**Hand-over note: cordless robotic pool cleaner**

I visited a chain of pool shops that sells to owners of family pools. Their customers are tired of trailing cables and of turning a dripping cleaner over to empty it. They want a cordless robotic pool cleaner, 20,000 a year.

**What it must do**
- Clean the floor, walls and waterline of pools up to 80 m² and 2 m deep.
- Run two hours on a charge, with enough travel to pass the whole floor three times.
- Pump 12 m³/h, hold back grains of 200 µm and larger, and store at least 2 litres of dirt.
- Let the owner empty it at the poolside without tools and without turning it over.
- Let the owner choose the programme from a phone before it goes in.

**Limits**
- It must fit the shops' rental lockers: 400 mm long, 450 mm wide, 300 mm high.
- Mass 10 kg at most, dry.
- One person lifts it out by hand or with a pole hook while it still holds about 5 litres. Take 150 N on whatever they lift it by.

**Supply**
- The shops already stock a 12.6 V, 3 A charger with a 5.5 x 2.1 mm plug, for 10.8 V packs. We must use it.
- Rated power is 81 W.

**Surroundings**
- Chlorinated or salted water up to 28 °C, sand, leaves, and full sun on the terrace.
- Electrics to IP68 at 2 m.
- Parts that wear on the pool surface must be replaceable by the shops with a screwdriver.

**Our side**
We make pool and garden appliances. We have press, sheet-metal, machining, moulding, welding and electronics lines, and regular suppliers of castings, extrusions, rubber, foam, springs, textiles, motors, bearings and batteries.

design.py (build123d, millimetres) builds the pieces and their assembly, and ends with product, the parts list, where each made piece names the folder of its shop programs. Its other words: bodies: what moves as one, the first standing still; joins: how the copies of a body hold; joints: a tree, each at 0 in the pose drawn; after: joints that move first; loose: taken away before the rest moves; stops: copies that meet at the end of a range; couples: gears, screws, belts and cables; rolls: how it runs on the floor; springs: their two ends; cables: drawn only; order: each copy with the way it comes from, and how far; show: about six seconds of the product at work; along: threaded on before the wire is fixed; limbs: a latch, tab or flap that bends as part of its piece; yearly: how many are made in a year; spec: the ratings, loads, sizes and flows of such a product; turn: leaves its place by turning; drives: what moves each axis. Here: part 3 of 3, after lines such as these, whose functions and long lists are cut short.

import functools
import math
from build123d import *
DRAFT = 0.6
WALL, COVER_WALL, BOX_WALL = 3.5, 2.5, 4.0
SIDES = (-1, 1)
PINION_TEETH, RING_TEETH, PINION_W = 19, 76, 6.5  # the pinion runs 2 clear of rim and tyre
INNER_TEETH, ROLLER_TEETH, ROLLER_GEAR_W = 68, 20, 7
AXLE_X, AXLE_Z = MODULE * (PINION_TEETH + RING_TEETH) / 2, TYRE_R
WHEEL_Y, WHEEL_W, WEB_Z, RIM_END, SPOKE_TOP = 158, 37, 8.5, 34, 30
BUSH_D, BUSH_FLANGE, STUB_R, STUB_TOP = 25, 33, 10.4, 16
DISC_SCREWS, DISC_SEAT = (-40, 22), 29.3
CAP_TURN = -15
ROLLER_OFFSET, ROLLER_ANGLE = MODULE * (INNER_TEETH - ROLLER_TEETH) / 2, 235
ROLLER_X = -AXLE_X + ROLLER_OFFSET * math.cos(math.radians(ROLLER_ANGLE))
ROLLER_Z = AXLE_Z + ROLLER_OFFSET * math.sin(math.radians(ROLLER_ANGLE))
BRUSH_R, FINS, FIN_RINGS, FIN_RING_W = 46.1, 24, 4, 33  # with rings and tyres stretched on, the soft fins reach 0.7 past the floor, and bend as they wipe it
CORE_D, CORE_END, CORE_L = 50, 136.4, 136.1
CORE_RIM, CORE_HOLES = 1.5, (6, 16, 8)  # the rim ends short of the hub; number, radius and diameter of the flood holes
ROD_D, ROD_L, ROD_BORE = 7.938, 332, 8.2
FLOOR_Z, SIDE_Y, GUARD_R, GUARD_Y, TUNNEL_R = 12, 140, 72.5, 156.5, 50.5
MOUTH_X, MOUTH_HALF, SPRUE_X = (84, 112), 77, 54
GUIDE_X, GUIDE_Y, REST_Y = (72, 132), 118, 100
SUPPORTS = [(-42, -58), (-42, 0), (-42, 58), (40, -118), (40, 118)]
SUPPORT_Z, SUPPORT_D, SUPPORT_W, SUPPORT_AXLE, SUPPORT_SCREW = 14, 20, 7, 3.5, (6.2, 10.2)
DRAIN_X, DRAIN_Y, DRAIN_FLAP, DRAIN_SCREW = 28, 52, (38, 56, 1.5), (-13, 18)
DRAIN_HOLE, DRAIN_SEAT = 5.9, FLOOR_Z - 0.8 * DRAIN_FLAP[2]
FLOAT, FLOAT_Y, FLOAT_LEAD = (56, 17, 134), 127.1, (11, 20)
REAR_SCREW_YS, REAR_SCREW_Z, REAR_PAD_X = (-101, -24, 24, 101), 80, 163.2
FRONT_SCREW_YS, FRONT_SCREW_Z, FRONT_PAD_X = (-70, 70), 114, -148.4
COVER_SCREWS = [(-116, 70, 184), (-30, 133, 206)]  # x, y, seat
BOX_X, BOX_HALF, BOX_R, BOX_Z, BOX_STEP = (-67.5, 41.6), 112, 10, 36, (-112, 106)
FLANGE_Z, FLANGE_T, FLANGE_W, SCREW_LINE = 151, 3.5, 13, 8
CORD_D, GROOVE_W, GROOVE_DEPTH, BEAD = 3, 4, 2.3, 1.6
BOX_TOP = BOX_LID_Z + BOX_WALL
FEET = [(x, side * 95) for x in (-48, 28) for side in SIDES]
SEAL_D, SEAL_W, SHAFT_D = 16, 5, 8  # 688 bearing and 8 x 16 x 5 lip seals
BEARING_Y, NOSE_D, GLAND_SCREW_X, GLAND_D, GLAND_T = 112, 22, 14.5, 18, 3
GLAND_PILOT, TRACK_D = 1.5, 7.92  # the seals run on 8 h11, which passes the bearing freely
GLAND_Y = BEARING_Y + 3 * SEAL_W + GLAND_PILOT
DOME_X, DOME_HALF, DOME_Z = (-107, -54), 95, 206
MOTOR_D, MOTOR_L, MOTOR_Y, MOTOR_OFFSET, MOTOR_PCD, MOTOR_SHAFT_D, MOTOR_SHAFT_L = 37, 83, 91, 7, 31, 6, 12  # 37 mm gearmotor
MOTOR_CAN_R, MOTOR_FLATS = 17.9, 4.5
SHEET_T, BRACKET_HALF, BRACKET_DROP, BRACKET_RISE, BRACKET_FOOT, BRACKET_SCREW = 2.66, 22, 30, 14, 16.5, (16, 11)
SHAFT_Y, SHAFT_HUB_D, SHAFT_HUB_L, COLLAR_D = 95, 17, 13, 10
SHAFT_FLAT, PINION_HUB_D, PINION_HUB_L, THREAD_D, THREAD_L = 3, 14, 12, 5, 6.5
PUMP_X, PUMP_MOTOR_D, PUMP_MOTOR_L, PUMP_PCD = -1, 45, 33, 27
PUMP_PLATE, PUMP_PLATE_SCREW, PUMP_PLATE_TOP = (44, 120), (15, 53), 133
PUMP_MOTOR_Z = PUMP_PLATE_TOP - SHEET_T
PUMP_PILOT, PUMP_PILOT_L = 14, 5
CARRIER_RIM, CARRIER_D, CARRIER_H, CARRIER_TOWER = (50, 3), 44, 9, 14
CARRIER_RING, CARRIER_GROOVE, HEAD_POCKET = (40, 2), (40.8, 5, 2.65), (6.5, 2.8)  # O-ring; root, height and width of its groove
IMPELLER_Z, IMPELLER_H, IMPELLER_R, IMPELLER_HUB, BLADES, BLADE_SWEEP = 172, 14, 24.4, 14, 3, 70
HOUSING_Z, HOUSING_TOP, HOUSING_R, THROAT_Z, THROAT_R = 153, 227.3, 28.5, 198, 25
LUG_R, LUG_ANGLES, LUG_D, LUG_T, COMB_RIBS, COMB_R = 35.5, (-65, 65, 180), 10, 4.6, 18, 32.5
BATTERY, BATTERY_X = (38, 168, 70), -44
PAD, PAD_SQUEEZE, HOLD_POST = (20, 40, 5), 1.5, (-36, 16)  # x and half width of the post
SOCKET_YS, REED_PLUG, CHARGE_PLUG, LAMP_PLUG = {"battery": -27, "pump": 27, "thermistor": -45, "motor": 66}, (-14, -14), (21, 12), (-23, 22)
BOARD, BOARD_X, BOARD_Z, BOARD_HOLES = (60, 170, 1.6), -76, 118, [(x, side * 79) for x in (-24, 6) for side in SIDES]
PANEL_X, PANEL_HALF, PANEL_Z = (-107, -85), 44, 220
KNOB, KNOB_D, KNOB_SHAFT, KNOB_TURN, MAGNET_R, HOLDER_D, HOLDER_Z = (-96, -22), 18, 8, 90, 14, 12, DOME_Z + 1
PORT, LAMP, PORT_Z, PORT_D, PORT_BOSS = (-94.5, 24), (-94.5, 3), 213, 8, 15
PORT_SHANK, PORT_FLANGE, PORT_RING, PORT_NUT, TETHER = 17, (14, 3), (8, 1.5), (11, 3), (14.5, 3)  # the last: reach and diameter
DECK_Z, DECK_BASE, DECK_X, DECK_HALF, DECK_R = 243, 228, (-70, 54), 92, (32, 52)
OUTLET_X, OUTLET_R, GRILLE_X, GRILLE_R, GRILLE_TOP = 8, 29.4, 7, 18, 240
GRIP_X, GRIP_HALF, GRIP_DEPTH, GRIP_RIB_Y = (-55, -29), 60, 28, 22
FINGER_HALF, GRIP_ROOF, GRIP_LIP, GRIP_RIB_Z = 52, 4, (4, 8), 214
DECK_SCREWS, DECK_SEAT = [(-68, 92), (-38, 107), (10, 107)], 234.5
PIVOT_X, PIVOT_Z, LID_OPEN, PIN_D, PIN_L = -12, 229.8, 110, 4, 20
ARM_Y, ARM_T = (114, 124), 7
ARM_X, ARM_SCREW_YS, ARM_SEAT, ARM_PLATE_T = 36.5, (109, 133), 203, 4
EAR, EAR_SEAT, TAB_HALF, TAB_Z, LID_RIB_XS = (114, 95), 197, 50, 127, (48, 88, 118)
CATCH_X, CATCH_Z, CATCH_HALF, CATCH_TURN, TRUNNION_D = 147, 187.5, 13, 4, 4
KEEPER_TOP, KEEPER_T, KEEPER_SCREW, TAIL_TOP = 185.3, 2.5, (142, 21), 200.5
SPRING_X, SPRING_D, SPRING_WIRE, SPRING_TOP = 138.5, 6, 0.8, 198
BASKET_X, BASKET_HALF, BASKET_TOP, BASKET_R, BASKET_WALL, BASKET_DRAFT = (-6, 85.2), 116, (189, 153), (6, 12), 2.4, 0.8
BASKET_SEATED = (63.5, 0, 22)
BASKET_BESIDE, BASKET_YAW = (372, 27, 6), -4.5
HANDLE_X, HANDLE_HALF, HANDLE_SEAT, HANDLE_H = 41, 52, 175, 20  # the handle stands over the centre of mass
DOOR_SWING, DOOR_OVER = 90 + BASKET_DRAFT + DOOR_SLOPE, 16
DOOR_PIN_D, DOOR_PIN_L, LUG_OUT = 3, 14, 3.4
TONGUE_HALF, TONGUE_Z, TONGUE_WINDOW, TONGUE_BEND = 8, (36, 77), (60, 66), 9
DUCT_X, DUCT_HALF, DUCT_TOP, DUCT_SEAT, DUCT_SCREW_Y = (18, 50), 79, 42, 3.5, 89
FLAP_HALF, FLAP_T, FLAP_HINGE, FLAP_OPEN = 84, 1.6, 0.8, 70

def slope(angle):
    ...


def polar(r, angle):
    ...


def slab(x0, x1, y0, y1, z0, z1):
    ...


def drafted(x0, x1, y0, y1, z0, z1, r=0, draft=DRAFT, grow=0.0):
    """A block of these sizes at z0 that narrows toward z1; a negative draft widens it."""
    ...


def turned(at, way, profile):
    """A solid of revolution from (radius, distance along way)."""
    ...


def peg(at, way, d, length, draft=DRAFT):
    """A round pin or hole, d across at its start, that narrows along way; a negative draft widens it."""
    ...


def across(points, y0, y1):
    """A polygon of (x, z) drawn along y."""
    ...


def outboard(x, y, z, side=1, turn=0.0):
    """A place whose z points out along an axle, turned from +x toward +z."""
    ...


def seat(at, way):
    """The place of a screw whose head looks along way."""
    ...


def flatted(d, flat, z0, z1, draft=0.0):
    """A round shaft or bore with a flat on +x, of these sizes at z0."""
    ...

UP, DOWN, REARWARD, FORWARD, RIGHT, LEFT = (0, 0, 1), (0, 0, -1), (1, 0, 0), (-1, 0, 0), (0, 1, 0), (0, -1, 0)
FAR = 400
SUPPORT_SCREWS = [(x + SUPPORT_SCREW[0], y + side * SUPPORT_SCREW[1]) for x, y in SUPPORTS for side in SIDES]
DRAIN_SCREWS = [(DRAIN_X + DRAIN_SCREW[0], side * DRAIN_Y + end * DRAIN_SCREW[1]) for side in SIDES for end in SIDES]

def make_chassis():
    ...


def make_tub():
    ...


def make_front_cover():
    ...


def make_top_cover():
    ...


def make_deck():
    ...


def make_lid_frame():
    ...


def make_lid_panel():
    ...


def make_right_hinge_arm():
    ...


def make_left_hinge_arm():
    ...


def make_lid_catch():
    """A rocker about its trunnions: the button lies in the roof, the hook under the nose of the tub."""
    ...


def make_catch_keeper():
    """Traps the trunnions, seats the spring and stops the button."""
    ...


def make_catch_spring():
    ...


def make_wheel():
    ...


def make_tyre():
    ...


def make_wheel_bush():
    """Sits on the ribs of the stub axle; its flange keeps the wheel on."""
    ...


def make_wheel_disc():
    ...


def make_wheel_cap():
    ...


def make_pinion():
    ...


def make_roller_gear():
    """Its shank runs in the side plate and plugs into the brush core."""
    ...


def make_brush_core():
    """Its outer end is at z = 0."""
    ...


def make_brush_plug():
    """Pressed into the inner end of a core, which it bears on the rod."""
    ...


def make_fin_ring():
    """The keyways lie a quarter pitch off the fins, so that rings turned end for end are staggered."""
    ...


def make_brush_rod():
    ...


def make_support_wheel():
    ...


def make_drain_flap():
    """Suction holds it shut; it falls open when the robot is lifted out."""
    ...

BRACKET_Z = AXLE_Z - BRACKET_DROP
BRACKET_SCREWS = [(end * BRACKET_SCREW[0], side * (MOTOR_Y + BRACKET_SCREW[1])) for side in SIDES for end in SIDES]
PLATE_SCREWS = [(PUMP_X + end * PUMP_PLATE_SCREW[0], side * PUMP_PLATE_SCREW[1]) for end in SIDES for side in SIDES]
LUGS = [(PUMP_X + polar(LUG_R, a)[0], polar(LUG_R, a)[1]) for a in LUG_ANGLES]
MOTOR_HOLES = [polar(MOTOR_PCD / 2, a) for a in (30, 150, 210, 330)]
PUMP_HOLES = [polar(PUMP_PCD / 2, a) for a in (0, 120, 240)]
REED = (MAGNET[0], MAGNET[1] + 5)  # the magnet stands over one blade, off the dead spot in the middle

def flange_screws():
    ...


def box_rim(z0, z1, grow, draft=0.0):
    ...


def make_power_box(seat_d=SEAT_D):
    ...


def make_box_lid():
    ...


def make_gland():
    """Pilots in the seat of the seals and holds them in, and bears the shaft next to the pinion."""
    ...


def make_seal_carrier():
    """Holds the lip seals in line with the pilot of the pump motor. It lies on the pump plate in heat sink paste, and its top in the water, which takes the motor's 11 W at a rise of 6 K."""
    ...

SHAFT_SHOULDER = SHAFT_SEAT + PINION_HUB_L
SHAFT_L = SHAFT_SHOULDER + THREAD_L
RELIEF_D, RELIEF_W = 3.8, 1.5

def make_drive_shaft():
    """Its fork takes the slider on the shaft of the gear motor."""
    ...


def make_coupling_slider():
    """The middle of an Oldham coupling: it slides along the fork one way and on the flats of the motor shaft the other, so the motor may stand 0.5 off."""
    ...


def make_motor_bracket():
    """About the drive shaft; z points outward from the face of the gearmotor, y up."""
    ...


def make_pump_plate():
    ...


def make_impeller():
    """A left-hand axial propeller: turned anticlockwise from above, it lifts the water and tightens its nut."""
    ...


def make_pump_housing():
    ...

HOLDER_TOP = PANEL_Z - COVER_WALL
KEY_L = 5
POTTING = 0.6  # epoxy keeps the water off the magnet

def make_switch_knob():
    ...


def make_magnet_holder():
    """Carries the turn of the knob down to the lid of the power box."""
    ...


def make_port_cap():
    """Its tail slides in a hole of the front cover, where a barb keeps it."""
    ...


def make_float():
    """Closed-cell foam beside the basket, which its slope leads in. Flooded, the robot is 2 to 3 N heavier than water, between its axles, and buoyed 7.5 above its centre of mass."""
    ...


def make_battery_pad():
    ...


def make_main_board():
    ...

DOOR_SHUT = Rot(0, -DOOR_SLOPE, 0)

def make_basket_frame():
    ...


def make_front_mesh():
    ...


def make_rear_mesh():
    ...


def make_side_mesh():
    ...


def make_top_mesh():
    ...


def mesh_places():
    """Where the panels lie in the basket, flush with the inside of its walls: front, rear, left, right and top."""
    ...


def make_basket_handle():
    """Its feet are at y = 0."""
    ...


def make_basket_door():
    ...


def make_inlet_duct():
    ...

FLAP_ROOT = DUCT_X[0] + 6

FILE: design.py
def make_inlet_flap():
    """Its channel is welded onto the wall of the duct; the rest lifts with the flow, about a film hinge."""
    x0, x1 = DUCT_X[0] - 2, DUCT_X[1] + 1.5
    wall = DUCT_X[0] + (DUCT_TOP - DUCT_SEAT) * slope(DRAFT)
    with BuildPart() as flap:
        add(drafted(x0, x1, -FLAP_HALF, FLAP_HALF, DUCT_TOP, DUCT_TOP + FLAP_T, 3))
        add(drafted(x0 + 0.2, FLAP_ROOT - 1.5, 0.5 - FLAP_HALF, FLAP_HALF - 0.5, DUCT_TOP, DUCT_TOP + 3.5, 2))
        add([drafted(x0 + 0.2, wall, 0.5 - FLAP_HALF, FLAP_HALF - 0.5, DUCT_TOP, DUCT_TOP - 8), drafted(wall + 2, wall + 4, 7 - DUCT_HALF, DUCT_HALF - 7, DUCT_TOP, DUCT_TOP - 8)])
        add(slab(FLAP_ROOT - 1, FLAP_ROOT + 2.8, -FAR, FAR, DUCT_TOP + FLAP_HINGE, FAR), mode=Mode.SUBTRACT)
        for y in (k * (FLAP_HALF - 2) / 2 for k in range(-2, 3)):
            add(across([(FLAP_ROOT + 3, DUCT_TOP + 1), (x1 - 1.5, DUCT_TOP + 1), (x1 - 1.5, DUCT_TOP + 4.2), (FLAP_ROOT + 3, DUCT_TOP + FLAP_T + 0.3)], y - 0.7, y + 0.7))
    return flap.part


# Bought parts


@functools.cache
def make_screw(d, length, tapping=True):
    """A pan head screw with a cross recess."""
    head, height = (0.95 * d, 0.83 * d) if tapping else (2.8, 2.4)
    point, tip = (0.8 * d, 0.1 * d) if tapping else (0.4, d / 2 - 0.35)
    with BuildPart() as screw:
        with BuildSketch(Plane.XZ):
            Polygon((0, -length), (tip, -length), (d / 2, point - length), (d / 2, 0), (head, 0), (head, 0.55 * height), (0.62 * head, height), (0, height), align=None)
        revolve(axis=Axis.Z)
        with BuildSketch(Plane.XY.offset(height)):
            Rectangle(d, 0.25 * d)
            Rectangle(0.25 * d, d)
        extrude(amount=-0.5 * height, mode=Mode.SUBTRACT)
    return screw.part


def make_ring(inner, outer, height):
    """A washer, a lip seal or a ring of a bearing."""
    with BuildPart() as ring:
        with BuildSketch():
            Circle(outer / 2)
            Circle(inner / 2, mode=Mode.SUBTRACT)
        extrude(amount=height)
    return ring.part


def make_pin(d, length, edge=0.3):
    """A dowel pin or magnet."""
    with BuildPart() as pin:
        Cylinder(d / 2, length, align=(Align.CENTER, Align.CENTER, Align.MIN))
        chamfer(pin.edges().filter_by(GeomType.CIRCLE), edge)
    return pin.part


def make_cap_nut():
    with BuildPart() as nut:
        with BuildSketch():
            RegularPolygon(4, 6, major_radius=False)
        extrude(amount=4)
        with Locations((0, 0, 4)):
            Cylinder(3.8, 2.2, align=(Align.CENTER, Align.CENTER, Align.MIN))
        with Locations((0, 0, 6.2)):
            Sphere(3.8)
        add(peg((0, 0, 0), UP, THREAD_D, 6, 0), mode=Mode.SUBTRACT)
    return nut.part


def make_o_ring(inner, cord):
    with BuildPart() as ring:
        Torus((inner + cord) / 2, cord / 2)
    return ring.part


def make_port_nut():
    with BuildPart() as nut:
        with BuildSketch():
            RegularPolygon(PORT_NUT[0] / 2, 6, major_radius=False)
            Circle(PORT_D / 2, mode=Mode.SUBTRACT)
        extrude(amount=PORT_NUT[1])
    return nut.part


def make_box_cord():
    path = box_rim(0, 1, GROOVE_W / 2 - 1).faces().sort_by(Axis.Z)[0].outer_wire()
    with BuildPart() as cord:
        with BuildSketch(Plane(path @ 0, z_dir=path % 0)):
            Circle(CORD_D / 2)
        sweep(path=path)
    return cord.part


def make_gearmotor():
    """About its output shaft, which stands off the middle; z points outward from the face, y up."""
    with BuildPart() as motor:
        add(turned((0, -MOTOR_OFFSET, 0), DOWN, [(0, 0), (MOTOR_D / 2, 0), (MOTOR_D / 2, 26), (MOTOR_CAN_R, 26), (MOTOR_CAN_R, MOTOR_L - 7), (15, MOTOR_L - 7), (15, MOTOR_L), (0, MOTOR_L)]))
        add(peg((0, 0, 0), UP, 12, 3, 0))
        add([peg((0, 0, 3), DOWN, MOTOR_SHAFT_D + 0.05, 13, 0), *(peg((x, y - MOTOR_OFFSET, 0), DOWN, 3, 6, 0) for x, y in MOTOR_HOLES)], mode=Mode.SUBTRACT)
    return motor.part


def make_gearmotor_shaft():
    with BuildPart() as shaft:
        add([peg((0, 0, -10), UP, MOTOR_SHAFT_D - 0.02, 14, 0), peg((0, 0, 4), UP, MOTOR_SHAFT_D - 0.02, MOTOR_SHAFT_L - 4, 0) & slab(-MOTOR_FLATS / 2, MOTOR_FLATS / 2, -FAR, FAR, 0, FAR)])
    return shaft.part


def make_pump_motor():
    with BuildPart() as motor:
        add([peg((0, 0, 0), DOWN, PUMP_MOTOR_D, PUMP_MOTOR_L, 0), peg((0, 0, 0), UP, PUMP_PILOT - 0.05, PUMP_PILOT_L, 0)])
        add([peg((0, 0, PUMP_PILOT_L), DOWN, SHAFT_D + 0.05, PUMP_PILOT_L + 20, 0), *(peg((x, y, 0), DOWN, 3, 6, 0) for x, y in PUMP_HOLES)], mode=Mode.SUBTRACT)
    return motor.part


PUMP_SEAT = IMPELLER_Z - PUMP_MOTOR_Z
PUMP_SHOULDER = PUMP_SEAT + IMPELLER_H


def make_pump_shaft():
    with BuildPart() as shaft:
        add([peg((0, 0, -20), UP, SHAFT_D, PUMP_SEAT + 20, 0), flatted(SHAFT_D, SHAFT_FLAT, PUMP_SEAT, PUMP_SHOULDER), peg((0, 0, PUMP_SHOULDER), UP, THREAD_D, THREAD_L, 0)])
    return shaft.part


def make_block(length, width, height, r):
    """The battery, the reed switch or the desiccant bag."""
    with BuildPart() as block:
        Box(length, width, height, align=(Align.CENTER, Align.CENTER, Align.MIN))
        fillet(block.edges().filter_by(Axis.Z), r)
    return block.part


def make_charging_socket():
    """Takes a 5.5 x 2.1 plug."""
    r, (flange, t) = PORT_D / 2, PORT_FLANGE
    with BuildPart() as socket:
        with BuildSketch(Plane.XZ):
            Polygon((0, -PORT_SHANK), (r, -PORT_SHANK), (r, 0), (flange / 2, 0), (flange / 2, t), (5, t), (5, 10), (2.8, 10), (2.8, 1), (1, 1), (1, 8), (0, 8), align=None)
        revolve(axis=Axis.Z)
    return socket.part


def make_status_lamp():
    r, rim = PORT_D / 2, PORT_FLANGE[0] / 2
    with BuildPart() as lamp:
        with BuildSketch(Plane.XZ):
            Polygon((0, -PORT_SHANK), (r, -PORT_SHANK), (r, 0), (rim, 0), (rim, 6), (rim - 1, 7), (3.5, 7), (2.5, 9), (0, 9.5), align=None)
        revolve(axis=Axis.Z)
    return lamp.part


# Places

HAND = {-1: "left", 1: "right"}
END = {-1: "front", 1: "rear"}
CORNERS = [(end, side) for side in SIDES for end in SIDES]
PINION_TURN = 90  # a flat faces up


def wheel_turn(end):
    """The turn nearest to that of the caps at which the ring of a wheel meshes with the pinion."""
    toward, pitch = 90 - 90 * end, 360 / RING_TEETH
    meshed = toward + 180 + pitch / 2 - (PINION_TURN - toward) * PINION_TEETH / RING_TEETH
    return meshed + pitch * round((CAP_TURN - meshed) / pitch)


ROLLER_TURN = ROLLER_ANGLE + (wheel_turn(-1) - ROLLER_ANGLE) * INNER_TEETH / ROLLER_TEETH
WHEELS = [outboard(end * AXLE_X, WHEEL_Y, AXLE_Z, side, wheel_turn(end)) for end, side in CORNERS]
CORES = [outboard(ROLLER_X, CORE_END, ROLLER_Z, side, ROLLER_TURN) for side in SIDES]
MOTORS = [outboard(0, MOTOR_Y, AXLE_Z, side, 90 + 90 * side) for side in SIDES]
LID = Pos(PIVOT_X, 0, PIVOT_Z) * Rot(0, -LID_OPEN, 0) * Pos(-PIVOT_X, 0, -PIVOT_Z)
DOOR = Pos(BASKET_BESIDE) * Rot(0, 0, BASKET_YAW)
BASKET = DOOR * Rot(0, -90 - BASKET_DRAFT, 0)
SWITCH_OFF = Pos(*KNOB) * Rot(0, 0, 45)
SIDEWAYS = Rot(90, 0, 0)
BOX_FLOOR = BOX_Z + BOX_WALL


def on_shaft(y):
    return [outboard(0, y, AXLE_Z, side, PINION_TURN) for side in SIDES]


def both_sides(spots):
    return [(x, side * y, *rest) for x, y, *rest in spots for side in SIDES]


if __name__ == "__main__":
    wheel, tyre, disc, cap, bush = make_wheel(), make_tyre(), make_wheel_disc(), make_wheel_cap(), make_wheel_bush()
    pinion, roller_gear, core, fin_ring, support_wheel = make_pinion(), make_roller_gear(), make_brush_core(), make_fin_ring(), make_support_wheel()
    gland, shaft, bracket, gearmotor, gearmotor_shaft = make_gland(), make_drive_shaft(), make_motor_bracket(), make_gearmotor(), make_gearmotor_shaft()
    drain_flap, foam_float, side_mesh, slider, brush_plug = make_drain_flap(), make_float(), make_side_mesh(), make_coupling_slider(), make_brush_plug()
    shaft_seal, port_ring, port_nut = make_ring(TRACK_D, SEAL_D, SEAL_W), make_o_ring(*PORT_RING), make_port_nut()
    seal, washer, nut = make_ring(SHAFT_D, SEAL_D, SEAL_W), make_ring(5.3, 10, 1), make_cap_nut()
    support_washer, drain_washer = make_ring(4.3, 12, 1), make_ring(3.2, 9, 0.8)
    inner_ring, outer_ring = make_ring(SHAFT_D, 10.6, SEAL_W), make_ring(10.8, SEAL_D, SEAL_W)
    hinge_pin, door_pin = make_pin(PIN_D, PIN_L), make_pin(DOOR_PIN_D, DOOR_PIN_L)
    screw, long, big_short, big = make_screw(2.9, 9.5), make_screw(2.9, 13), make_screw(4.2, 9.5), make_screw(4.2, 16)
    machine_screw = make_screw(3, 8, False)
    front_mesh, rear_mesh, *side_meshes, top_mesh = (BASKET * place for place in mesh_places())
    assembly = Compound(children=[
        Location() * make_chassis(),  # Chassis-1

        Location() * make_tub(),  # Tub-1
        Location() * make_front_cover(),  # Front cover-1
        Location() * make_top_cover(),  # Top cover-1
        Location() * make_deck(),  # Deck-1
        *[seat((REAR_PAD_X + WALL, y, REAR_SCREW_Z), REARWARD) * screw for y in REAR_SCREW_YS],  # Rear screw
        *[seat((FRONT_PAD_X - WALL, y, FRONT_SCREW_Z), FORWARD) * screw for y in FRONT_SCREW_YS],  # Front screw
        *[seat((x, y, z - WALL), DOWN) * long for x, y, z in both_sides(COVER_SCREWS)],  # Cover screw
        *[seat((x, y, DECK_SEAT - COVER_WALL), DOWN) * long for x, y in both_sides(DECK_SCREWS)],  # Deck screw
        *[seat((x, y, SUPPORT_Z), RIGHT) * support_wheel for x, y in SUPPORTS],  # Support wheel
        *[seat((x, y, FLOOR_Z), DOWN) * support_washer for x, y in SUPPORT_SCREWS],  # Support washer
        *[seat((x, y, FLOOR_Z - 1), DOWN) * big_short for x, y in SUPPORT_SCREWS],  # Support screw
        *[Pos(DRAIN_X, side * DRAIN_Y, FLOOR_Z - DRAIN_FLAP[2]) * drain_flap for side in SIDES],  # Drain flap
        *[seat((x, y, DRAIN_SEAT), DOWN) * drain_washer for x, y in DRAIN_SCREWS],  # Drain washer
        *[seat((x, y, DRAIN_SEAT - 0.8), DOWN) * screw for x, y in DRAIN_SCREWS],  # Drain screw
        *[place * wheel for place in WHEELS],  # Wheel
        *[place * tyre for place in WHEELS],  # Tyre
        *[place * disc for place in WHEELS],  # Wheel disc
        *[place * cap for place in WHEELS],  # Wheel cap
        *[place * Pos(x, 0, DISC_SEAT + 2.3) * screw for place in WHEELS for x in DISC_SCREWS],  # Disc screw
        *[outboard(end * AXLE_X, WHEEL_Y, AXLE_Z, side) * bush for end, side in CORNERS],  # Wheel bush
        *[place * Pos(0, 0, STUB_TOP + COVER_WALL) * big for place in WHEELS],  # Axle screw
        *[outboard(ROLLER_X, WHEEL_Y, ROLLER_Z, side, ROLLER_TURN) * roller_gear for side in SIDES],  # Roller gear
        *[place * core for place in CORES],  # Brush core
        *[place * Pos(0, 0, -CORE_L) * brush_plug for place in CORES],  # Brush plug
        *[place * Pos(0, 0, -CORE_RIM - (k + 1 - k % 2) * FIN_RING_W) * Rot(180 * (k % 2), 0, 0) * fin_ring for place in CORES for k in range(FIN_RINGS)],  # Fin ring
        seat((ROLLER_X, 0, ROLLER_Z), RIGHT) * make_brush_rod(),  # Brush rod-1
        Location() * make_power_box(),  # Power box-1
        *[seat((x, y, FLOOR_Z), DOWN) * big for x, y in FEET],  # Foot screw
        *[place * gearmotor for place in MOTORS],  # Gearmotor
        *[place * gearmotor_shaft for place in on_shaft(MOTOR_Y)],  # Gearmotor shaft
        *[place * bracket for place in MOTORS],  # Motor bracket
        *[place * Pos(x, y - MOTOR_OFFSET, SHEET_T) * machine_screw for place in MOTORS for x, y in MOTOR_HOLES],  # Motor screw
        *[Pos(x, y, BRACKET_Z + SHEET_T) * screw for x, y in BRACKET_SCREWS],  # Bracket screw
        *[place * shaft for place in on_shaft(SHAFT_Y)],  # Drive shaft
        *[place * slider for place in on_shaft(SHAFT_Y + 0.2)],  # Coupling slider
        *[place * inner_ring for place in on_shaft(BEARING_Y)],  # Bearing inner ring
        *[place * outer_ring for place in on_shaft(BEARING_Y)],  # Bearing outer ring
        *[place * shaft_seal for k in (1, 2) for place in on_shaft(BEARING_Y + k * SEAL_W)],  # Shaft seal
        *[outboard(0, GLAND_Y, AXLE_Z, side) * gland for side in SIDES],  # Gland
        *[outboard(end * GLAND_SCREW_X, GLAND_Y + GLAND_T, AXLE_Z, side) * screw for end, side in CORNERS],  # Gland screw
        *[place * pinion for place in on_shaft(WHEEL_Y)],  # Pinion
        *[place * washer for place in on_shaft(WHEEL_Y + PINION_HUB_L)],  # Pinion washer
        *[place * nut for place in on_shaft(WHEEL_Y + PINION_HUB_L + 1)],  # Pinion nut
        Pos(BATTERY_X, 0, BOX_FLOOR) * make_block(*BATTERY, 9),  # Battery-1
        Pos(HOLD_POST[0], 0, BOX_FLOOR + BATTERY[2]) * make_battery_pad(),  # Battery pad-1
        Pos(8, 0, BOX_FLOOR) * make_block(30, 50, 8, 4),  # Desiccant-1
        Pos(BOARD_X, 0, BOARD_Z) * make_main_board(),  # Main board-1
        *[Pos(BOARD_X + x, y, BOARD_Z + BOARD[2]) * screw for x, y in BOARD_HOLES],  # Board screw
        Pos(0, 0, FLANGE_Z + FLANGE_T + CORD_D / 2) * make_box_cord(),  # Box cord-1
        Location() * make_box_lid(),  # Box lid-1
        *[Pos(x, y, BOX_TOP) * long for x, y in flange_screws()],  # Flange screw
        Pos(*REED, DOME_Z - BOX_WALL - 4) * make_block(6.4, 16, 4, 1),  # Reed switch-1
        Pos(*PORT, PORT_Z) * make_charging_socket(),  # Charging socket-1
        Pos(*LAMP, PORT_Z) * make_status_lamp(),  # Status lamp-1
        *[Pos(x, y, PORT_Z - 0.385 * PORT_RING[1]) * port_ring for x, y in (PORT, LAMP)],  # Port ring
        *[seat((x, y, DOME_Z - BOX_WALL), DOWN) * port_nut for x, y in (PORT, LAMP)],  # Port nut
        Pos(*PORT, PORT_Z + PORT_FLANGE[1]) * make_port_cap(),  # Port cap-1
        *[Pos(sum(GUIDE_X) / 2, side * FLOAT_Y, FLOOR_Z + WALL) * Rot(0, 0, 90 - 90 * side) * foam_float for side in SIDES],  # Float
        Pos(PUMP_X, 0, PUMP_MOTOR_Z) * make_pump_motor(),  # Pump motor-1
        Pos(PUMP_X, 0, PUMP_MOTOR_Z) * make_pump_shaft(),  # Pump shaft-1
        Pos(PUMP_X, 0, PUMP_MOTOR_Z) * make_pump_plate(),  # Pump plate-1
        *[Pos(PUMP_X + x, y, PUMP_PLATE_TOP) * machine_screw for x, y in PUMP_HOLES],  # Pump motor screw
        *[seat((x, y, PUMP_MOTOR_Z), DOWN) * screw for x, y in PLATE_SCREWS],  # Plate screw
        Pos(PUMP_X, 0, PUMP_PLATE_TOP) * make_seal_carrier(),  # Seal carrier-1
        Pos(PUMP_X, 0, PUMP_PLATE_TOP + CARRIER_GROOVE[1] + CARRIER_GROOVE[2] / 2) * make_o_ring(*CARRIER_RING),  # Carrier ring-1
        *[Pos(PUMP_X, 0, PUMP_PLATE_TOP + CARRIER_TOWER - 0.5 - k * SEAL_W) * seal for k in (2, 1)],  # Pump seal
        Pos(PUMP_X, 0, IMPELLER_Z) * make_impeller(),  # Impeller-1
        Pos(PUMP_X, 0, IMPELLER_Z + IMPELLER_H) * washer,  # Impeller washer-1
        Pos(PUMP_X, 0, IMPELLER_Z + IMPELLER_H + 1) * nut,  # Impeller nut-1
        Pos(PUMP_X, 0) * make_pump_housing(),  # Pump housing-1
        *[Pos(x, y, HOUSING_Z + LUG_T - 1) * long for x, y in LUGS],  # Housing screw
        SWITCH_OFF * make_switch_knob(),  # Switch knob-1
        Pos(*KNOB, PANEL_Z + 0.6) * make_o_ring(10, 1.5),  # Knob ring-1
        SWITCH_OFF * make_magnet_holder(),  # Magnet holder-1
        seat((*KNOB, HOLDER_TOP - KEY_L - 2.5), DOWN) * screw,  # Knob screw-1
        SWITCH_OFF * Pos(*polar(MAGNET_R, -45 - KNOB_TURN), HOLDER_Z + POTTING) * make_pin(6, 3, 0.2),  # Magnet-1
        *[seat((PIVOT_X, side * ARM_Y[1], PIVOT_Z), (0, -side, 0)) * hinge_pin for side in SIDES],  # Hinge pin
        LID * Pos(PIVOT_X, -sum(ARM_Y) / 2, PIVOT_Z) * SIDEWAYS * make_left_hinge_arm(),  # Left hinge arm-1
        LID * Pos(PIVOT_X, sum(ARM_Y) / 2, PIVOT_Z) * SIDEWAYS * make_right_hinge_arm(),  # Right hinge arm-1
        LID * make_lid_frame(),  # Lid frame-1
        LID * make_lid_panel(),  # Lid panel-1
        *[LID * seat((ARM_X, side * y, ARM_SEAT - ARM_PLATE_T), DOWN) * long for side in SIDES for y in ARM_SCREW_YS],  # Arm screw
        *[LID * seat((x, y, EAR_SEAT - COVER_WALL), DOWN) * screw for x, y in both_sides([EAR])],  # Ear screw
        LID * Pos(CATCH_X, 0, CATCH_Z) * SIDEWAYS * make_lid_catch(),  # Lid catch-1
        LID * make_catch_keeper(),  # Catch keeper-1
        LID * Pos(SPRING_X, 0, KEEPER_TOP) * make_catch_spring(),  # Catch spring-1
        *[LID * seat((x, y, KEEPER_TOP - KEEPER_T), DOWN) * screw for x, y in both_sides([KEEPER_SCREW])],  # Keeper screw
        BASKET * make_basket_frame(),  # Basket frame-1
        front_mesh * make_front_mesh(),  # Front mesh-1
        rear_mesh * make_rear_mesh(),  # Rear mesh-1
        *[place * side_mesh for place in side_meshes],  # Side mesh
        top_mesh * make_top_mesh(),  # Top mesh-1
        BASKET * Plane((HANDLE_X, 0, HANDLE_SEAT), x_dir=RIGHT, z_dir=REARWARD).location * make_basket_handle(),  # Basket handle-1
        *[BASKET * seat((HANDLE_X, side * HANDLE_HALF, HANDLE_SEAT - 3), DOWN) * screw for side in SIDES],  # Handle screw
        DOOR * make_basket_door(),  # Basket door-1
        *[DOOR * seat((0, side * (BASKET_HALF + LUG_OUT), 0), (0, -side, 0)) * door_pin for side in SIDES],  # Door pin
        DOOR * make_inlet_duct(),  # Inlet duct-1
        *[DOOR * Pos(sum(DUCT_X) / 2, side * DUCT_SCREW_Y, DUCT_SEAT + 2.4) * screw for side in SIDES],  # Duct screw
        DOOR * make_inlet_flap(),  # Inlet flap-1
    ])


def made(name, material, finish, **more):
    return {name: {"folder": name.lower().replace(" ", "_"), "material": material, "finish": finish, **more}}


def screws(size, *names):
    return {name: {"bought": size, "finish": "stainless steel"} for name in names}


def copies(name, *numbers):
    """Names of copies: all up to one number, or from the first to the second."""
    first, last = numbers if len(numbers) == 2 else (1, numbers[0])
    return [f"{name}-{k}" for k in range(first, last + 1)]


def at(place, *point):
    return [round(v, 3) for v in (place * Pos(*point)).position]


def toward(place, *way):
    return [round(v, 5) for v in (place * Pos(*way)).position - place.position]


def put(names, way, travel, **more):
    return {"put": [names] if isinstance(names, str) else names, "from": list(way), "travel": travel, **more}


def first(name):
    return {"put": [name]}


def hinge(name, on, point, axis, **more):
    return {"name": name, "type": "hinge", "on": on, "moves": name, "at": list(point), "axis": list(axis), **more}


def tapped(d, pitch, start, end, male=False):
    return {"male": male, "d": d, "pitch": pitch, "from": list(start), "to": list(end)}


BLACK, BLUE, WHITE, CREAM, GREY = "#101216 plastic", "#4aa8f0 plastic", "#f2f0ea plastic", "#e4e2d2 plastic", "#8f8fa3 plastic"
GEARMOTOR = "DC gear motor 37 mm, 12 V 10 W, 90:1, 91 rpm, 0.9 N m, with Hall encoder and a shaft with two flats"
PUMP_MOTOR = "flat brushless motor 45 mm, 12 V 50 W, 3100 rpm, with its own commutation and a long stainless shaft"
LIP_SEAL = {"bought": "rotary lip seal 8 x 16 x 5 FKM", "material": "rubber FKM", "finish": "brown rubber", "grams": 2}
PORT_THREAD = tapped(PORT_D, 0.75, (0, 0, -PORT_SHANK), (0, 0, -2), True)
LID_UP, LID_DOWN, LID_REAR = toward(LID, *UP), toward(LID, *DOWN), toward(LID, *REARWARD)
MESH_COPIES = ["Front mesh-1", "Rear mesh-1", *copies("Side mesh", 2), "Top mesh-1"]
WHEEL_JOINTS = [f"{HAND[side]} {END[end]} wheel" for end, side in CORNERS]


def drive_steps(k, side):
    """One wheel drive goes into the power box. The shaft is drawn home by its thread, against a sleeve on the inner ring; then the seals go on over a thimble."""
    out, motor = (0, side, 0), f"{HAND[side]} gearmotor"
    return [
        put([f"Bearing outer ring-{k}", f"Bearing inner ring-{k}"], out, 25),
        {"put": [f"Drive shaft-{k}"], "path": [[0, -side * 73, 0], [0, 0, 90]]},
        put(f"Shaft seal-{k}", out, 65),
        put(f"Shaft seal-{k + 2}", out, 60),
        put(f"Gland-{k}", out, 55),
        put(copies("Gland screw", 2 * k - 1, 2 * k), out, 30),
    ], [
        {"group": motor, "steps": [
            {"put": [f"Gearmotor-{k}", f"Gearmotor shaft-{k}"]},
            put(f"Motor bracket-{k}", out, 25),
            put(copies("Motor screw", 4 * k - 3, 4 * k), out, 20),
            put(f"Coupling slider-{k}", out, 15),
        ]},
        {"put": ["@" + motor], "path": [[0, -side * 13.5, 0], [0, 0, 115]]},
        put(copies("Bracket screw", 2 * k - 1, 2 * k), UP, 115),
    ]


def brush_steps(k, side):
    """One half of the brush goes into the tunnel, and its gear through the side plate."""
    out, name = (0, side, 0), f"{HAND[side]} brush half"
    rings = [put(ring, out, CORE_L + 5) for ring in copies("Fin ring", FIN_RINGS * (k - 1) + 1, FIN_RINGS * k)[::-1]]
    return [{"group": name, "steps": [first(f"Brush core-{k}"), put(f"Brush plug-{k}", (0, -side, 0), 20), *rings]}, put("@" + name, DOWN, 90), put(f"Roller gear-{k}", out, 70)]


def wheel_steps(k, side):
    out, name = (0, side, 0), f"wheel {k}"
    return [
        {"group": name, "steps": [first(f"Wheel-{k}"), put(f"Tyre-{k}", out, 35)]},
        put("@" + name, out, 40),
        put(f"Wheel bush-{k}", out, 45),
        put(f"Axle screw-{k}", out, 35),
        put(f"Wheel disc-{k}", out, 20),
        put(copies("Disc screw", 2 * k - 1, 2 * k), out, 20),
        put(f"Wheel cap-{k}", out, 20),
    ]


def cable(d, finish, *run):
    return {"d": d, "finish": finish, "through": [["frame", list(point), list(way)] for point, way in run]}


def leads(d, pitch, *run):
    """A red and a black wire side by side."""
    shifted = lambda dy: [((x, y + dy, z), way) for (x, y, z), way in run]
    return [cable(d, finish, *shifted(side * pitch / 2)) for side, finish in zip(SIDES, ("black plastic", "red plastic"))]


PLUG_Z = BOARD_Z + BOARD[2] + 2.6


def at_edge(y):
    """The end of a cable in a socket at the rear edge of the board."""
    return (BOARD_X + BOARD[0] / 2 - 10, y, PLUG_Z), FORWARD


def on_top(plug, pitch=2.5):
    return (BOARD_X + plug[0] + pitch / 2, plug[1], PLUG_Z), DOWN


def battery_loop(y):
    x, r = BATTERY_X + BATTERY[0] / 2, 9
    return ((x, y, PLUG_Z - 2 * r), REARWARD), ((x + r, y, PLUG_Z - r), UP), ((x, y, PLUG_Z), FORWARD), at_edge(y)


def motor_run(side, start, shift):
    """From the tail of a gear motor, up behind it and over it to the board."""
    y, z = side * SOCKET_YS["motor"] + shift, AXLE_Z - MOTOR_OFFSET
    return ((MOTOR_CAN_R, side * start, z), REARWARD), ((26.5, side * start, z + 9), UP), ((20, side * (start + 22), 112), (-0.6, side, 0.5)), ((-8, y, PLUG_Z), FORWARD), at_edge(y)


def carried(start, end):
    """Splits a move into a turn and an upright lift: a point of the axis, its direction, the angle and the lift."""
    move = end * start.inverse()
    x, y, z = (Vector(toward(move, *way)) for way in (REARWARD, RIGHT, UP))
    spin = Vector(y.Z - z.Y, z.X - x.Z, x.Y - y.X) / 2
    about, angle = spin.normalized(), math.asin(spin.length)
    lift = move.position.dot(about) / about.Z
    rest = move.position - Vector(0, 0, lift)
    return rest / 2 + about.cross(rest) / (2 * math.tan(angle / 2)), about, math.degrees(angle), lift


CARRY_AT, CARRY_ABOUT, CARRY_TURN, CARRY_SEAT = carried(DOOR, Pos(BASKET_SEATED) * DOOR_SHUT)
CARRY_LIFT, CARRY_CLEAR = CARRY_SEAT + 180, CARRY_SEAT + 460
LEFT_DRIVE, RIGHT_DRIVE = drive_steps(1, -1), drive_steps(2, 1)
product = {
    "name": "Cordless robotic pool cleaner",
    "yearly": 20000,
    "pieces": {
        **made("Chassis", "ABS", BLACK),
        **made("Tub", "ABS", BLACK),
        **made("Front cover", "ASA", BLUE),
        **made("Top cover", "ASA", BLUE),
        **made("Deck", "ASA", WHITE),
        **made("Lid frame", "ASA", BLUE),
        **made("Lid panel", "ASA", CREAM),
        **made("Left hinge arm", "PBT-GF30", WHITE),
        **made("Right hinge arm", "PBT-GF30", WHITE),
        **made("Lid catch", "ASA", BLUE),
        **made("Catch keeper", "ASA", BLUE),
        **made("Catch spring", "stainless steel 316", "stainless steel"),
        **made("Wheel", "acetal (POM)", CREAM),
        **made("Tyre", "TPU", "#1b1d20 rubber"),
        **made("Wheel disc", "ASA", CREAM),
        **made("Wheel cap", "ASA", CREAM),
        **made("Wheel bush", "HDPE", WHITE),
        **made("Pinion", "acetal (POM)", WHITE),
        **made("Roller gear", "acetal (POM)", WHITE),
        **made("Brush core", "ABS", BLACK),
        **made("Brush plug", "acetal (POM)", WHITE),
        **made("Fin ring", "TPE", "#4aa8f0 rubber"),
        **made("Brush rod", "stainless steel 316", "stainless steel"),
        **made("Support wheel", "acetal (POM)", WHITE),
        **made("Drain flap", "silicone", "#1b1d20 rubber"),
        **made("Power box", "PBT-GF30", BLACK),
        **made("Box lid", "PBT-GF30", BLACK),
        **made("Gland", "acetal (POM)", WHITE),
        **made("Seal carrier", "aluminium 6061-T6", "anodised aluminium"),
        **made("Coupling slider", "sintered steel", "steel"),
        **made("Drive shaft", "stainless steel 316", "stainless steel", threads=[tapped(THREAD_D, 0.8, (0, 0, SHAFT_L), (0, 0, SHAFT_SHOULDER + RELIEF_W), True)]),
        **made("Motor bracket", "galvanised steel DX51D", "zinc steel"),
        **made("Pump plate", "galvanised steel DX51D", "zinc steel"),
        **made("Impeller", "PP-GF30", "#9a98b4 plastic"),
        **made("Pump housing", "PP-GF30", "#e6e2ec plastic"),
        **made("Switch knob", "ASA", WHITE),
        **made("Magnet holder", "ABS", BLACK),
        **made("Port cap", "silicone", "#f2f0ea rubber"),
        **made("Float", "foam", "black foam"),
        **made("Battery pad", "foam", "black foam"),
        **made("Main board", "FR4", "green"),
        **made("Basket frame", "PP", WHITE),
        **made("Front mesh", "PET", MESH := "#dde0da clear plastic"),
        **made("Rear mesh", "PET", MESH),
        **made("Side mesh", "PET", MESH),
        **made("Top mesh", "PET", MESH),
        **made("Basket handle", "PP", WHITE),
        **made("Basket door", "PP", WHITE),
        **made("Inlet duct", "PP", WHITE),
        **made("Inlet flap", "TPE", GREY),
        "Gearmotor": {"bought": GEARMOTOR, "material": "steel", "finish": "zinc steel", "grams": 360, "threads": [tapped(3, 0.5, (x, y - MOTOR_OFFSET, 0), (x, y - MOTOR_OFFSET, -6)) for x, y in MOTOR_HOLES]},
        "Gearmotor shaft": {"bought": GEARMOTOR, "material": "steel", "finish": "steel", "grams": 5},
        "Pump motor": {"bought": PUMP_MOTOR, "material": "steel", "finish": "blackened steel", "grams": 260, "threads": [tapped(3, 0.5, (x, y, 0), (x, y, -6)) for x, y in PUMP_HOLES]},
        "Pump shaft": {"bought": PUMP_MOTOR, "material": "stainless steel 316", "finish": "stainless steel", "grams": 30, "threads": [tapped(THREAD_D, 0.8, (0, 0, PUMP_SHOULDER + THREAD_L), (0, 0, PUMP_SHOULDER), True)]},
        "Battery": {"bought": "lithium-ion battery pack 10.8 V 18 Ah, 18 cells of 3 Ah, 3S6P, with protection board and thermistor", "finish": "#2858b0 plastic", "grams": 1000},
        "Reed switch": {"bought": "reed switch in a plastic case, 0.5 A, with leads", "finish": "black plastic", "grams": 2},
        "Charging socket": {"bought": "potted panel charging socket 5.5 x 2.1, M8 x 0.75, 5 A, IP68", "finish": "black plastic", "grams": 8, "threads": [PORT_THREAD]},
        "Status lamp": {"bought": "potted panel LED lamp, green, 2 V 10 mA, M8 x 0.75, IP68", "finish": "green plastic", "grams": 4, "threads": [PORT_THREAD]},
        "Port nut": {"bought": "panel nut M8 x 0.75, 11 across flats", "material": "brass C360", "finish": "nickel", "grams": 1, "threads": [tapped(PORT_D, 0.75, (0, 0, 0), (0, 0, PORT_NUT[1]))]},
        "Port ring": {"bought": "ORING 8x1.5", "material": "rubber EPDM"},
        "Carrier ring": {"bought": "ORING 40x2", "material": "rubber EPDM"},
        "Desiccant": {"bought": "silica gel bag 10 g", "finish": "white plastic", "grams": 10},
        "Box cord": {"bought": "O-ring 235 x 3 silicone", "material": "silicone", "finish": "red rubber", "grams": 6},
        "Shaft seal": LIP_SEAL,
        "Pump seal": LIP_SEAL,
        "Bearing inner ring": {"bought": "BEARING 688"},
        "Bearing outer ring": {"bought": "BEARING 688"},
        "Knob ring": {"bought": "ORING 10x1.5", "material": "rubber EPDM"},
        "Magnet": {"bought": "MAGNET 6x3", "finish": "black plastic"},
        # The grooves of the pins raise ridges 0.25 over size, which bite into the plastic; the pins are drawn plain
        **screws("half-grooved pin ISO 8741 4 x 20, A4", "Hinge pin"),
        **screws("half-grooved pin ISO 8741 3 x 14, A4", "Door pin"),
        # Cap nuts and the M3 screws of the motors go in with medium threadlocker.
        **screws("ISO7089 M5", "Pinion washer", "Impeller washer"),
        **screws("DIN1587 M5", "Pinion nut", "Impeller nut"),
        **screws("ISO7045 M3x8", "Motor screw", "Pump motor screw"),
        **screws("large washer DIN 9021 3.2 x 9 x 0.8, A4", "Drain washer"),
        **screws("large washer DIN 9021 4.3 x 12 x 1, A4", "Support washer"),
        **screws("TAPPING 2.9x9.5", "Drain screw", "Board screw", "Rear screw", "Front screw", "Disc screw", "Bracket screw", "Gland screw", "Plate screw", "Knob screw", "Ear screw", "Keeper screw", "Handle screw", "Duct screw"),
        **screws("TAPPING 2.9x13", "Cover screw", "Deck screw", "Flange screw", "Housing screw", "Arm screw"),
        **screws("TAPPING 4.2x9.5", "Support screw"),
        **screws("TAPPING 4.2x16", "Axle screw", "Foot screw"),
    },
    "bodies": {
        "frame": ["Chassis-1"],
        **{f"{HAND[side]} drive": [f"{name}-{k}" for name in ("Gearmotor shaft", "Coupling slider", "Drive shaft", "Bearing inner ring", "Pinion", "Pinion washer", "Pinion nut")] for k, side in enumerate(SIDES, 1)},
        **{joint: [*(f"{name}-{k}" for name in ("Wheel", "Tyre", "Wheel disc", "Wheel cap")), *copies("Disc screw", 2 * k - 1, 2 * k)] for k, joint in enumerate(WHEEL_JOINTS, 1)},
        # The rod floats in both halves of the brush, between the webs of the front wheels; it is counted to the left half
        "left brush": ["Roller gear-1", "Brush core-1", "Brush plug-1", *copies("Fin ring", FIN_RINGS), "Brush rod-1"],
        "right brush": ["Roller gear-2", "Brush core-2", "Brush plug-2", *copies("Fin ring", FIN_RINGS + 1, 2 * FIN_RINGS)],
        **{f"support wheel {k}": [name] for k, name in enumerate(copies("Support wheel", len(SUPPORTS)), 1)},
        "pump": ["Pump shaft-1", "Impeller-1", "Impeller washer-1", "Impeller nut-1"],
        "switch": ["Switch knob-1", "Knob ring-1", "Magnet holder-1", "Knob screw-1", "Magnet-1"],
        "lid": ["Lid frame-1", "Lid panel-1", "Left hinge arm-1", "Right hinge arm-1", *copies("Arm screw", 4), *copies("Ear screw", 2), "Catch keeper-1", "Catch spring-1", *copies("Keeper screw", 2)],
        "catch": ["Lid catch-1"],
        "basket": ["Basket frame-1", *MESH_COPIES, "Basket handle-1", *copies("Handle screw", 2)],
        "door": ["Basket door-1", *copies("Door pin", 2), "Inlet duct-1", *copies("Duct screw", 2), "Inlet flap-1"],
    },
    "joins": [
        # Tyres and fin rings are stretched on over keys, and the desiccant is taped down
        *[[f"Tyre-{k}", f"Wheel-{k}", "press"] for k in range(1, 5)],
        *[[f"Wheel cap-{k}", f"Wheel disc-{k}", "snap"] for k in range(1, 5)],
        *[[ring, f"Brush core-{1 + k // FIN_RINGS}", "press"] for k, ring in enumerate(copies("Fin ring", 2 * FIN_RINGS))],
        *[[name, "Power box-1", "press"] for name in copies("Shaft seal", 4) + copies("Bearing outer ring", 2)],
        *[[f"Bearing inner ring-{k}", f"Drive shaft-{k}", "press"] for k in (1, 2)],
        *[[f"Brush plug-{k}", f"Brush core-{k}", "press"] for k in (1, 2)],
        *[[name, "Seal carrier-1", "press"] for name in copies("Pump seal", 2)],
        ["Reed switch-1", "Box lid-1", "glue"],
        *[[name, "Chassis-1", "glue"] for name in copies("Float", 2)],
        ["Desiccant-1", "Power box-1", "glue"],
        ["Battery pad-1", "Battery-1", "glue"],
        ["Port cap-1", "Charging socket-1", "press"],
        ["Magnet-1", "Magnet holder-1", "glue"],
        *[[name, "Deck-1", "press"] for name in copies("Hinge pin", 2)],
        *[[name, "Basket door-1", "press"] for name in copies("Door pin", 2)],
        *[["Basket frame-1", name, "overmould"] for name in MESH_COPIES],
        ["Inlet flap-1", "Inlet duct-1", "weld"],
    ],
    "joints": [
        *[hinge(f"{HAND[side]} drive", "frame", (0, side * BEARING_Y, AXLE_Z), RIGHT) for side in SIDES],
        *[hinge(joint, "frame", (end * AXLE_X, side * (WHEEL_Y + WEB_Z), AXLE_Z), RIGHT) for joint, (end, side) in zip(WHEEL_JOINTS, CORNERS)],
        *[hinge(f"{HAND[side]} brush", "frame", (ROLLER_X, side * SIDE_Y, ROLLER_Z), RIGHT) for side in SIDES],
        *[hinge(f"support wheel {k}", "frame", (x, y, SUPPORT_Z), RIGHT) for k, (x, y) in enumerate(SUPPORTS, 1)],
        hinge("pump", "frame", (PUMP_X, 0, PUMP_MOTOR_Z), UP),
        hinge("switch", "frame", (*KNOB, PANEL_Z), UP, range=[0, KNOB_TURN], holds_by=["Knob ring-1", "Front cover-1"]),
        # The open lid rests on its stop, 8 degrees past centre.
        hinge("lid", "frame", (PIVOT_X, 0, PIVOT_Z), RIGHT, range=[0, LID_OPEN], after={"catch": CATCH_TURN}, holds_by="hand"),
        hinge("catch", "lid", at(LID, CATCH_X, 0, CATCH_Z), LEFT, range=[0, CATCH_TURN]),
        {"name": "carry", "type": "turn-slide", "on": "frame", "moves": "door", "at": list(CARRY_AT), "axis": list(UP), "about": list(CARRY_ABOUT), "range": {"slide": [0, CARRY_CLEAR], "turn": [0, CARRY_TURN]}, "loose": True, "after": {"carry.slide": CARRY_CLEAR}},
        hinge("basket", "door", BASKET_BESIDE, toward(DOOR, *RIGHT), range=[-DOOR_OVER, DOOR_SWING], after={"tongue": TONGUE_BEND}, holds_by="hand"),
    ],
    "limbs": [
        {"name": "tongue", "of": "Basket door-1", "box": [[88, -12, 33], [105, 12, 65]], "at": at(DOOR, 93.5, 0, 33), "axis": toward(DOOR, *RIGHT), "range": [0, TONGUE_BEND]},
        {"name": "flap", "of": "Inlet flap-1", "box": [[FLAP_ROOT + 1, -90, DUCT_TOP - 0.5], [60, 90, 50]], "at": at(DOOR, FLAP_ROOT + 1, 0, DUCT_TOP + FLAP_HINGE), "axis": toward(DOOR, *LEFT), "range": [0, FLAP_OPEN]},
    ],
    "stops": [
        {"joint": "lid", "at": 0, "between": ["Left hinge arm-1", "Deck-1"]},
        {"joint": "lid", "at": LID_OPEN, "between": ["Lid frame-1", "Tub-1"]},
        {"joint": "catch", "at": 0, "between": ["Lid catch-1", "Lid frame-1"]},
        {"joint": "catch", "at": CATCH_TURN, "between": ["Lid catch-1", "Catch keeper-1"]},
        *[{"joint": "switch", "at": angle, "between": ["Switch knob-1", "Front cover-1"]} for angle in (0, KNOB_TURN)],
        {"joint": "basket", "at": DOOR_SWING, "between": ["Basket door-1", "Basket frame-1"]},
    ],
    "springs": [{"copy": "Catch spring-1", "from": ["lid", at(LID, SPRING_X, 0, KEEPER_TOP)], "to": ["catch", at(LID, SPRING_X, 0, SPRING_TOP)]}],
    "couples": [
        *[{"follows": f"{HAND[side]} drive", "drive": f"{HAND[side]} front wheel", "ratio": -RING_TEETH / PINION_TEETH, "between": [f"Pinion-{k}", f"Wheel-{2 * k - 1}"]} for k, side in enumerate(SIDES, 1)],
        *[{"follows": f"{HAND[side]} rear wheel", "drive": f"{HAND[side]} drive", "ratio": -PINION_TEETH / RING_TEETH, "between": [f"Wheel-{2 * k}", f"Pinion-{k}"]} for k, side in enumerate(SIDES, 1)],
        *[{"follows": f"{HAND[side]} brush", "drive": f"{HAND[side]} front wheel", "ratio": INNER_TEETH / ROLLER_TEETH, "between": [f"Roller gear-{k}", f"Wheel-{2 * k - 1}"]} for k, side in enumerate(SIDES, 1)],
    ],
    # Speeds are those at 10.8 V, and the peak of a wheel drive is what the 2.1 A of its driver give.
    # A gear motor turns the pinion, which drives both wheels of its side and the brush half; all of it is rated at the front wheel
    "drives": [
        *[{"joint": f"{HAND[side]} front wheel", "by": [f"Gearmotor-{k}", f"Gearmotor shaft-{k}"], "rated": 3.2, "peak": 5.5, "speed": 82 * 6 * PINION_TEETH / RING_TEETH} for k, side in enumerate(SIDES, 1)],
        {"joint": "pump", "by": ["Pump motor-1", "Pump shaft-1"], "rated": 0.15, "peak": 0.25, "speed": 2800 * 6},
    ],
    "rolls": {"along": list(FORWARD), "wheels": [[joint, f"Tyre-{k}"] for k, joint in enumerate(WHEEL_JOINTS, 1)]},
    # Supply: the pack gives 10.8 V, 7.5 A rated and 12.5 A for a moment, through its own protection board, plug J1 and a 15 A fuse.
    # Switch: the magnet of the knob closes the reed switch (J6), which turns on the power transistor Q1; knob off, every drive is dead.
    # 10.8 V rail: two DRV8871 drivers, limited to 2.1 A, feed the gear motors (J4, J5); Q2 and a shunt feed the pump, 5.1 A and 8 A at its start (J3).
    # 3.3 V rail: an AP63203 converter, 0.5 A, fed by the 10.8 V rail or by the charger, for controller and radio, gyroscope, the two Hall encoders (J4, J5), the thermistor (J2) and the lamp (J8).
    # Charging: 12.6 V, 3 A from the socket (J7) through Q3 and Q4, back to back, to the fuse. The charger wakes the controller, whatever the knob says, which locks the motors out
    # and closes Q3 and Q4 only from 0 to 45 C and until the pack is full. Open, they pass microamperes, and 12 k holds the socket at ground;
    # the controller opens them for a moment each second, to see whether the charger is still there.
    # The lamp blinks for on, charging, full, low and fault. The shunt of the pump tells water from air, and a dry robot stops.
    # No two plugs from the box lid are alike: JST XH 3-way for the reed switch, XH 2-way for the charger, PH 3-way for the lamp and VH 2-way for the pump
    # The leads from the box lid have 120 of slack, to be unplugged with the lid raised; they are drawn taut
    "cables": [
        *leads(2.6, 5, *battery_loop(SOCKET_YS["battery"])),
        *leads(1.2, 2, *battery_loop(SOCKET_YS["thermistor"])),
        *leads(2, 4, ((PUMP_X - 7, 21, PLUG_Z), (-0.6, 0.8, 0)), ((-24, SOCKET_YS["pump"], PLUG_Z), FORWARD), at_edge(SOCKET_YS["pump"])),
        *[wire for side in SIDES for wire in (*leads(1.5, 2.5, *motor_run(side, 23, -5)), cable(2.6, "grey plastic", *motor_run(side, 17.5, 2.5)))],
        *leads(1.2, 2.5, ((*REED, DOME_Z - BOX_WALL - 4), DOWN), ((REED[0] + 12, REED[1], 165), DOWN), on_top(REED_PLUG)),
        *leads(1.6, 2.5, ((*PORT, PORT_Z - PORT_SHANK), DOWN), ((PORT[0] + 20, PORT[1] - 6, 162), (1, -0.3, -1)), on_top(CHARGE_PLUG)),
        *leads(1.2, 2, ((*LAMP, PORT_Z - PORT_SHANK), DOWN), on_top(LAMP_PLUG, 2)),
    ],
    "order": [
        first("Chassis-1"),
        put(copies("Support wheel", len(SUPPORTS)), DOWN, 25),
        put(copies("Support washer", len(SUPPORT_SCREWS)), DOWN, 10),
        put(copies("Support screw", len(SUPPORT_SCREWS)), DOWN, 20),
        put(copies("Drain flap", 2), DOWN, 10),
        put(copies("Drain washer", 4), DOWN, 10),
        put(copies("Drain screw", 4), DOWN, 15),
        put(copies("Float", 2), UP, 150),

        {"group": "power unit", "steps": [
            first("Power box-1"),
            *LEFT_DRIVE[0], *RIGHT_DRIVE[0],
            put("Desiccant-1", UP, 125),
            *LEFT_DRIVE[1], *RIGHT_DRIVE[1],
            put("Battery-1", UP, 125),
            put("Battery pad-1", UP, 55),
            put("Main board-1", UP, 50),
            put(copies("Board screw", 4), UP, 50),
            put("Box cord-1", UP, 10),
            {"group": "pump lid", "steps": [
                first("Box lid-1"),
                put(copies("Port ring", 2), UP, 10),
                put(["Charging socket-1", "Status lamp-1"], UP, 25),
                put(copies("Port nut", 2), DOWN, 50),
                put("Reed switch-1", DOWN, 60),
                {"group": "pump motor", "steps": [
                    {"put": ["Pump motor-1", "Pump shaft-1"]},
                    put("Pump plate-1", UP, 65),
                    put(copies("Pump motor screw", 3), UP, 20),
                    put("Seal carrier-1", UP, 65),
                    put("Pump seal-1", UP, 60),
                    put("Pump seal-2", UP, 55),
                    put("Carrier ring-1", UP, 60),
                ]},
                put("@pump motor", DOWN, 85),
                put(copies("Plate screw", 4), DOWN, 35),
            ]},
            put("@pump lid", UP, 60),
            put(copies("Flange screw", len(flange_screws())), UP, 25),
            put("Impeller-1", UP, 30),
            put("Impeller washer-1", UP, 15),
            put("Impeller nut-1", UP, 15),
            put("Pump housing-1", UP, 65),
            put(copies("Housing screw", len(LUGS)), UP, 90),
        ]},
        put("@power unit", UP, 150),
        put(copies("Foot screw", 4), DOWN, 25),
        {"group": "top", "steps": [
            first("Front cover-1"),
            {"group": "knob", "steps": [first("Switch knob-1"), put("Knob ring-1", DOWN, 15)]},
            put("@knob", UP, 25),
            {"group": "holder", "steps": [first("Magnet holder-1"), put("Magnet-1", DOWN, 10)]},
            put("@holder", DOWN, 50),
            put("Knob screw-1", DOWN, 80),
            put("Top cover-1", UP, 25),
            {"group": "deck", "steps": [first("Deck-1"), put("Left hinge arm-1", LEFT, 25), put("Right hinge arm-1", RIGHT, 25), put("Hinge pin-1", LEFT, 25), put("Hinge pin-2", RIGHT, 25)]},
            put("@deck", REARWARD, 120),
            put(copies("Deck screw", 2 * len(DECK_SCREWS)), DOWN, 75),
            put("Tub-1", DOWN, 40),
            put(copies("Cover screw", 4), DOWN, 120),
        ]},
        put("@top", UP, 170),
        put(copies("Rear screw", 4), REARWARD, 20),
        put(copies("Front screw", 2), FORWARD, 30),
        put("Port cap-1", UP, 25),
        *[step for k, side in enumerate(SIDES, 1) for step in (put(f"Pinion-{k}", (0, side, 0), 30), put(f"Pinion washer-{k}", (0, side, 0), 15), put(f"Pinion nut-{k}", (0, side, 0), 15), *brush_steps(k, side))],
        put("Brush rod-1", LEFT, ROD_L + 20),
        *[step for k, (end, side) in enumerate(CORNERS, 1) for step in wheel_steps(k, side)],
        {"group": "lid", "steps": [
            first("Lid frame-1"),
            put("Lid panel-1", LID_UP, 60),
            put(copies("Ear screw", 2), LID_DOWN, 70),
            put("Lid catch-1", LID_DOWN, 85),
            put("Catch spring-1", LID_DOWN, 70),
            put("Catch keeper-1", LID_DOWN, 70),
            put(copies("Keeper screw", 2), LID_DOWN, 70),
        ]},
        put("@lid", LID_REAR, 60),
        put(copies("Arm screw", 4), LID_DOWN, 30),
        {"group": "basket", "steps": [
            {"put": MESH_COPIES},
            put("Basket frame-1", toward(BASKET, *UP), 200),
            put("Basket handle-1", toward(BASKET, *UP), 25),
            put(copies("Handle screw", 2), toward(BASKET, *DOWN), 190),
            {"group": "door", "steps": [first("Basket door-1"), put("Inlet duct-1", UP, 50), put(copies("Duct screw", 2), UP, 50), put("Inlet flap-1", UP, 20)]},
            put("@door", toward(DOOR, *REARWARD), 30),
            put("Door pin-1", toward(DOOR, *LEFT), 20),
            put("Door pin-2", toward(DOOR, *RIGHT), 20),
        ]},
        put("@basket", UP, 60),
    ],
    "show": [
        {"move": {"tongue": TONGUE_BEND}, "seconds": 0.1},
        {"move": {"basket": DOOR_SWING}, "seconds": 0.7},
        {"move": {"tongue": 0, "carry.slide": CARRY_LIFT}, "seconds": 0.5},
        {"move": {"carry.turn": CARRY_TURN}, "seconds": 0.6},
        {"move": {"carry.slide": CARRY_SEAT, "catch": CATCH_TURN}, "seconds": 0.6},
        {"move": {"lid": LID_OPEN}, "seconds": 0.8},
        {"move": {"catch": 0, "switch": KNOB_TURN}, "seconds": 0.2},
        {"move": {"roll": 500, "pump": 3600, "flap": 60}, "seconds": 3, "steady": True},
    ],
    "spec": {
        "grams": 10000, "volts": 10.8, "watts": 81, "ip": 68, "run_hours": 2,
        # The grip lifts the robot with the 5 litres that it brings out of the pool.
        "loads": [{"on": "Deck-1", "newtons": 150, "way": list(UP), "at": [GRIP_X[0] - GRIP_LIP[0] - 4, 0, DECK_Z - GRIP_ROOF]}, {"in": "Power box-1", "bar": 0.2}],
        # About 7 tenths of the 12 m3/h pass mouth and basket; the rest enters by the seams of the body.
        "flows": [{"of": "water", "bar": 0.05, "in": [sum(MOUTH_X) / 2, 0, FLOOR_Z + 2], "out": [GRILLE_X + 7, 7, GRILLE_TOP]}],
    },
}
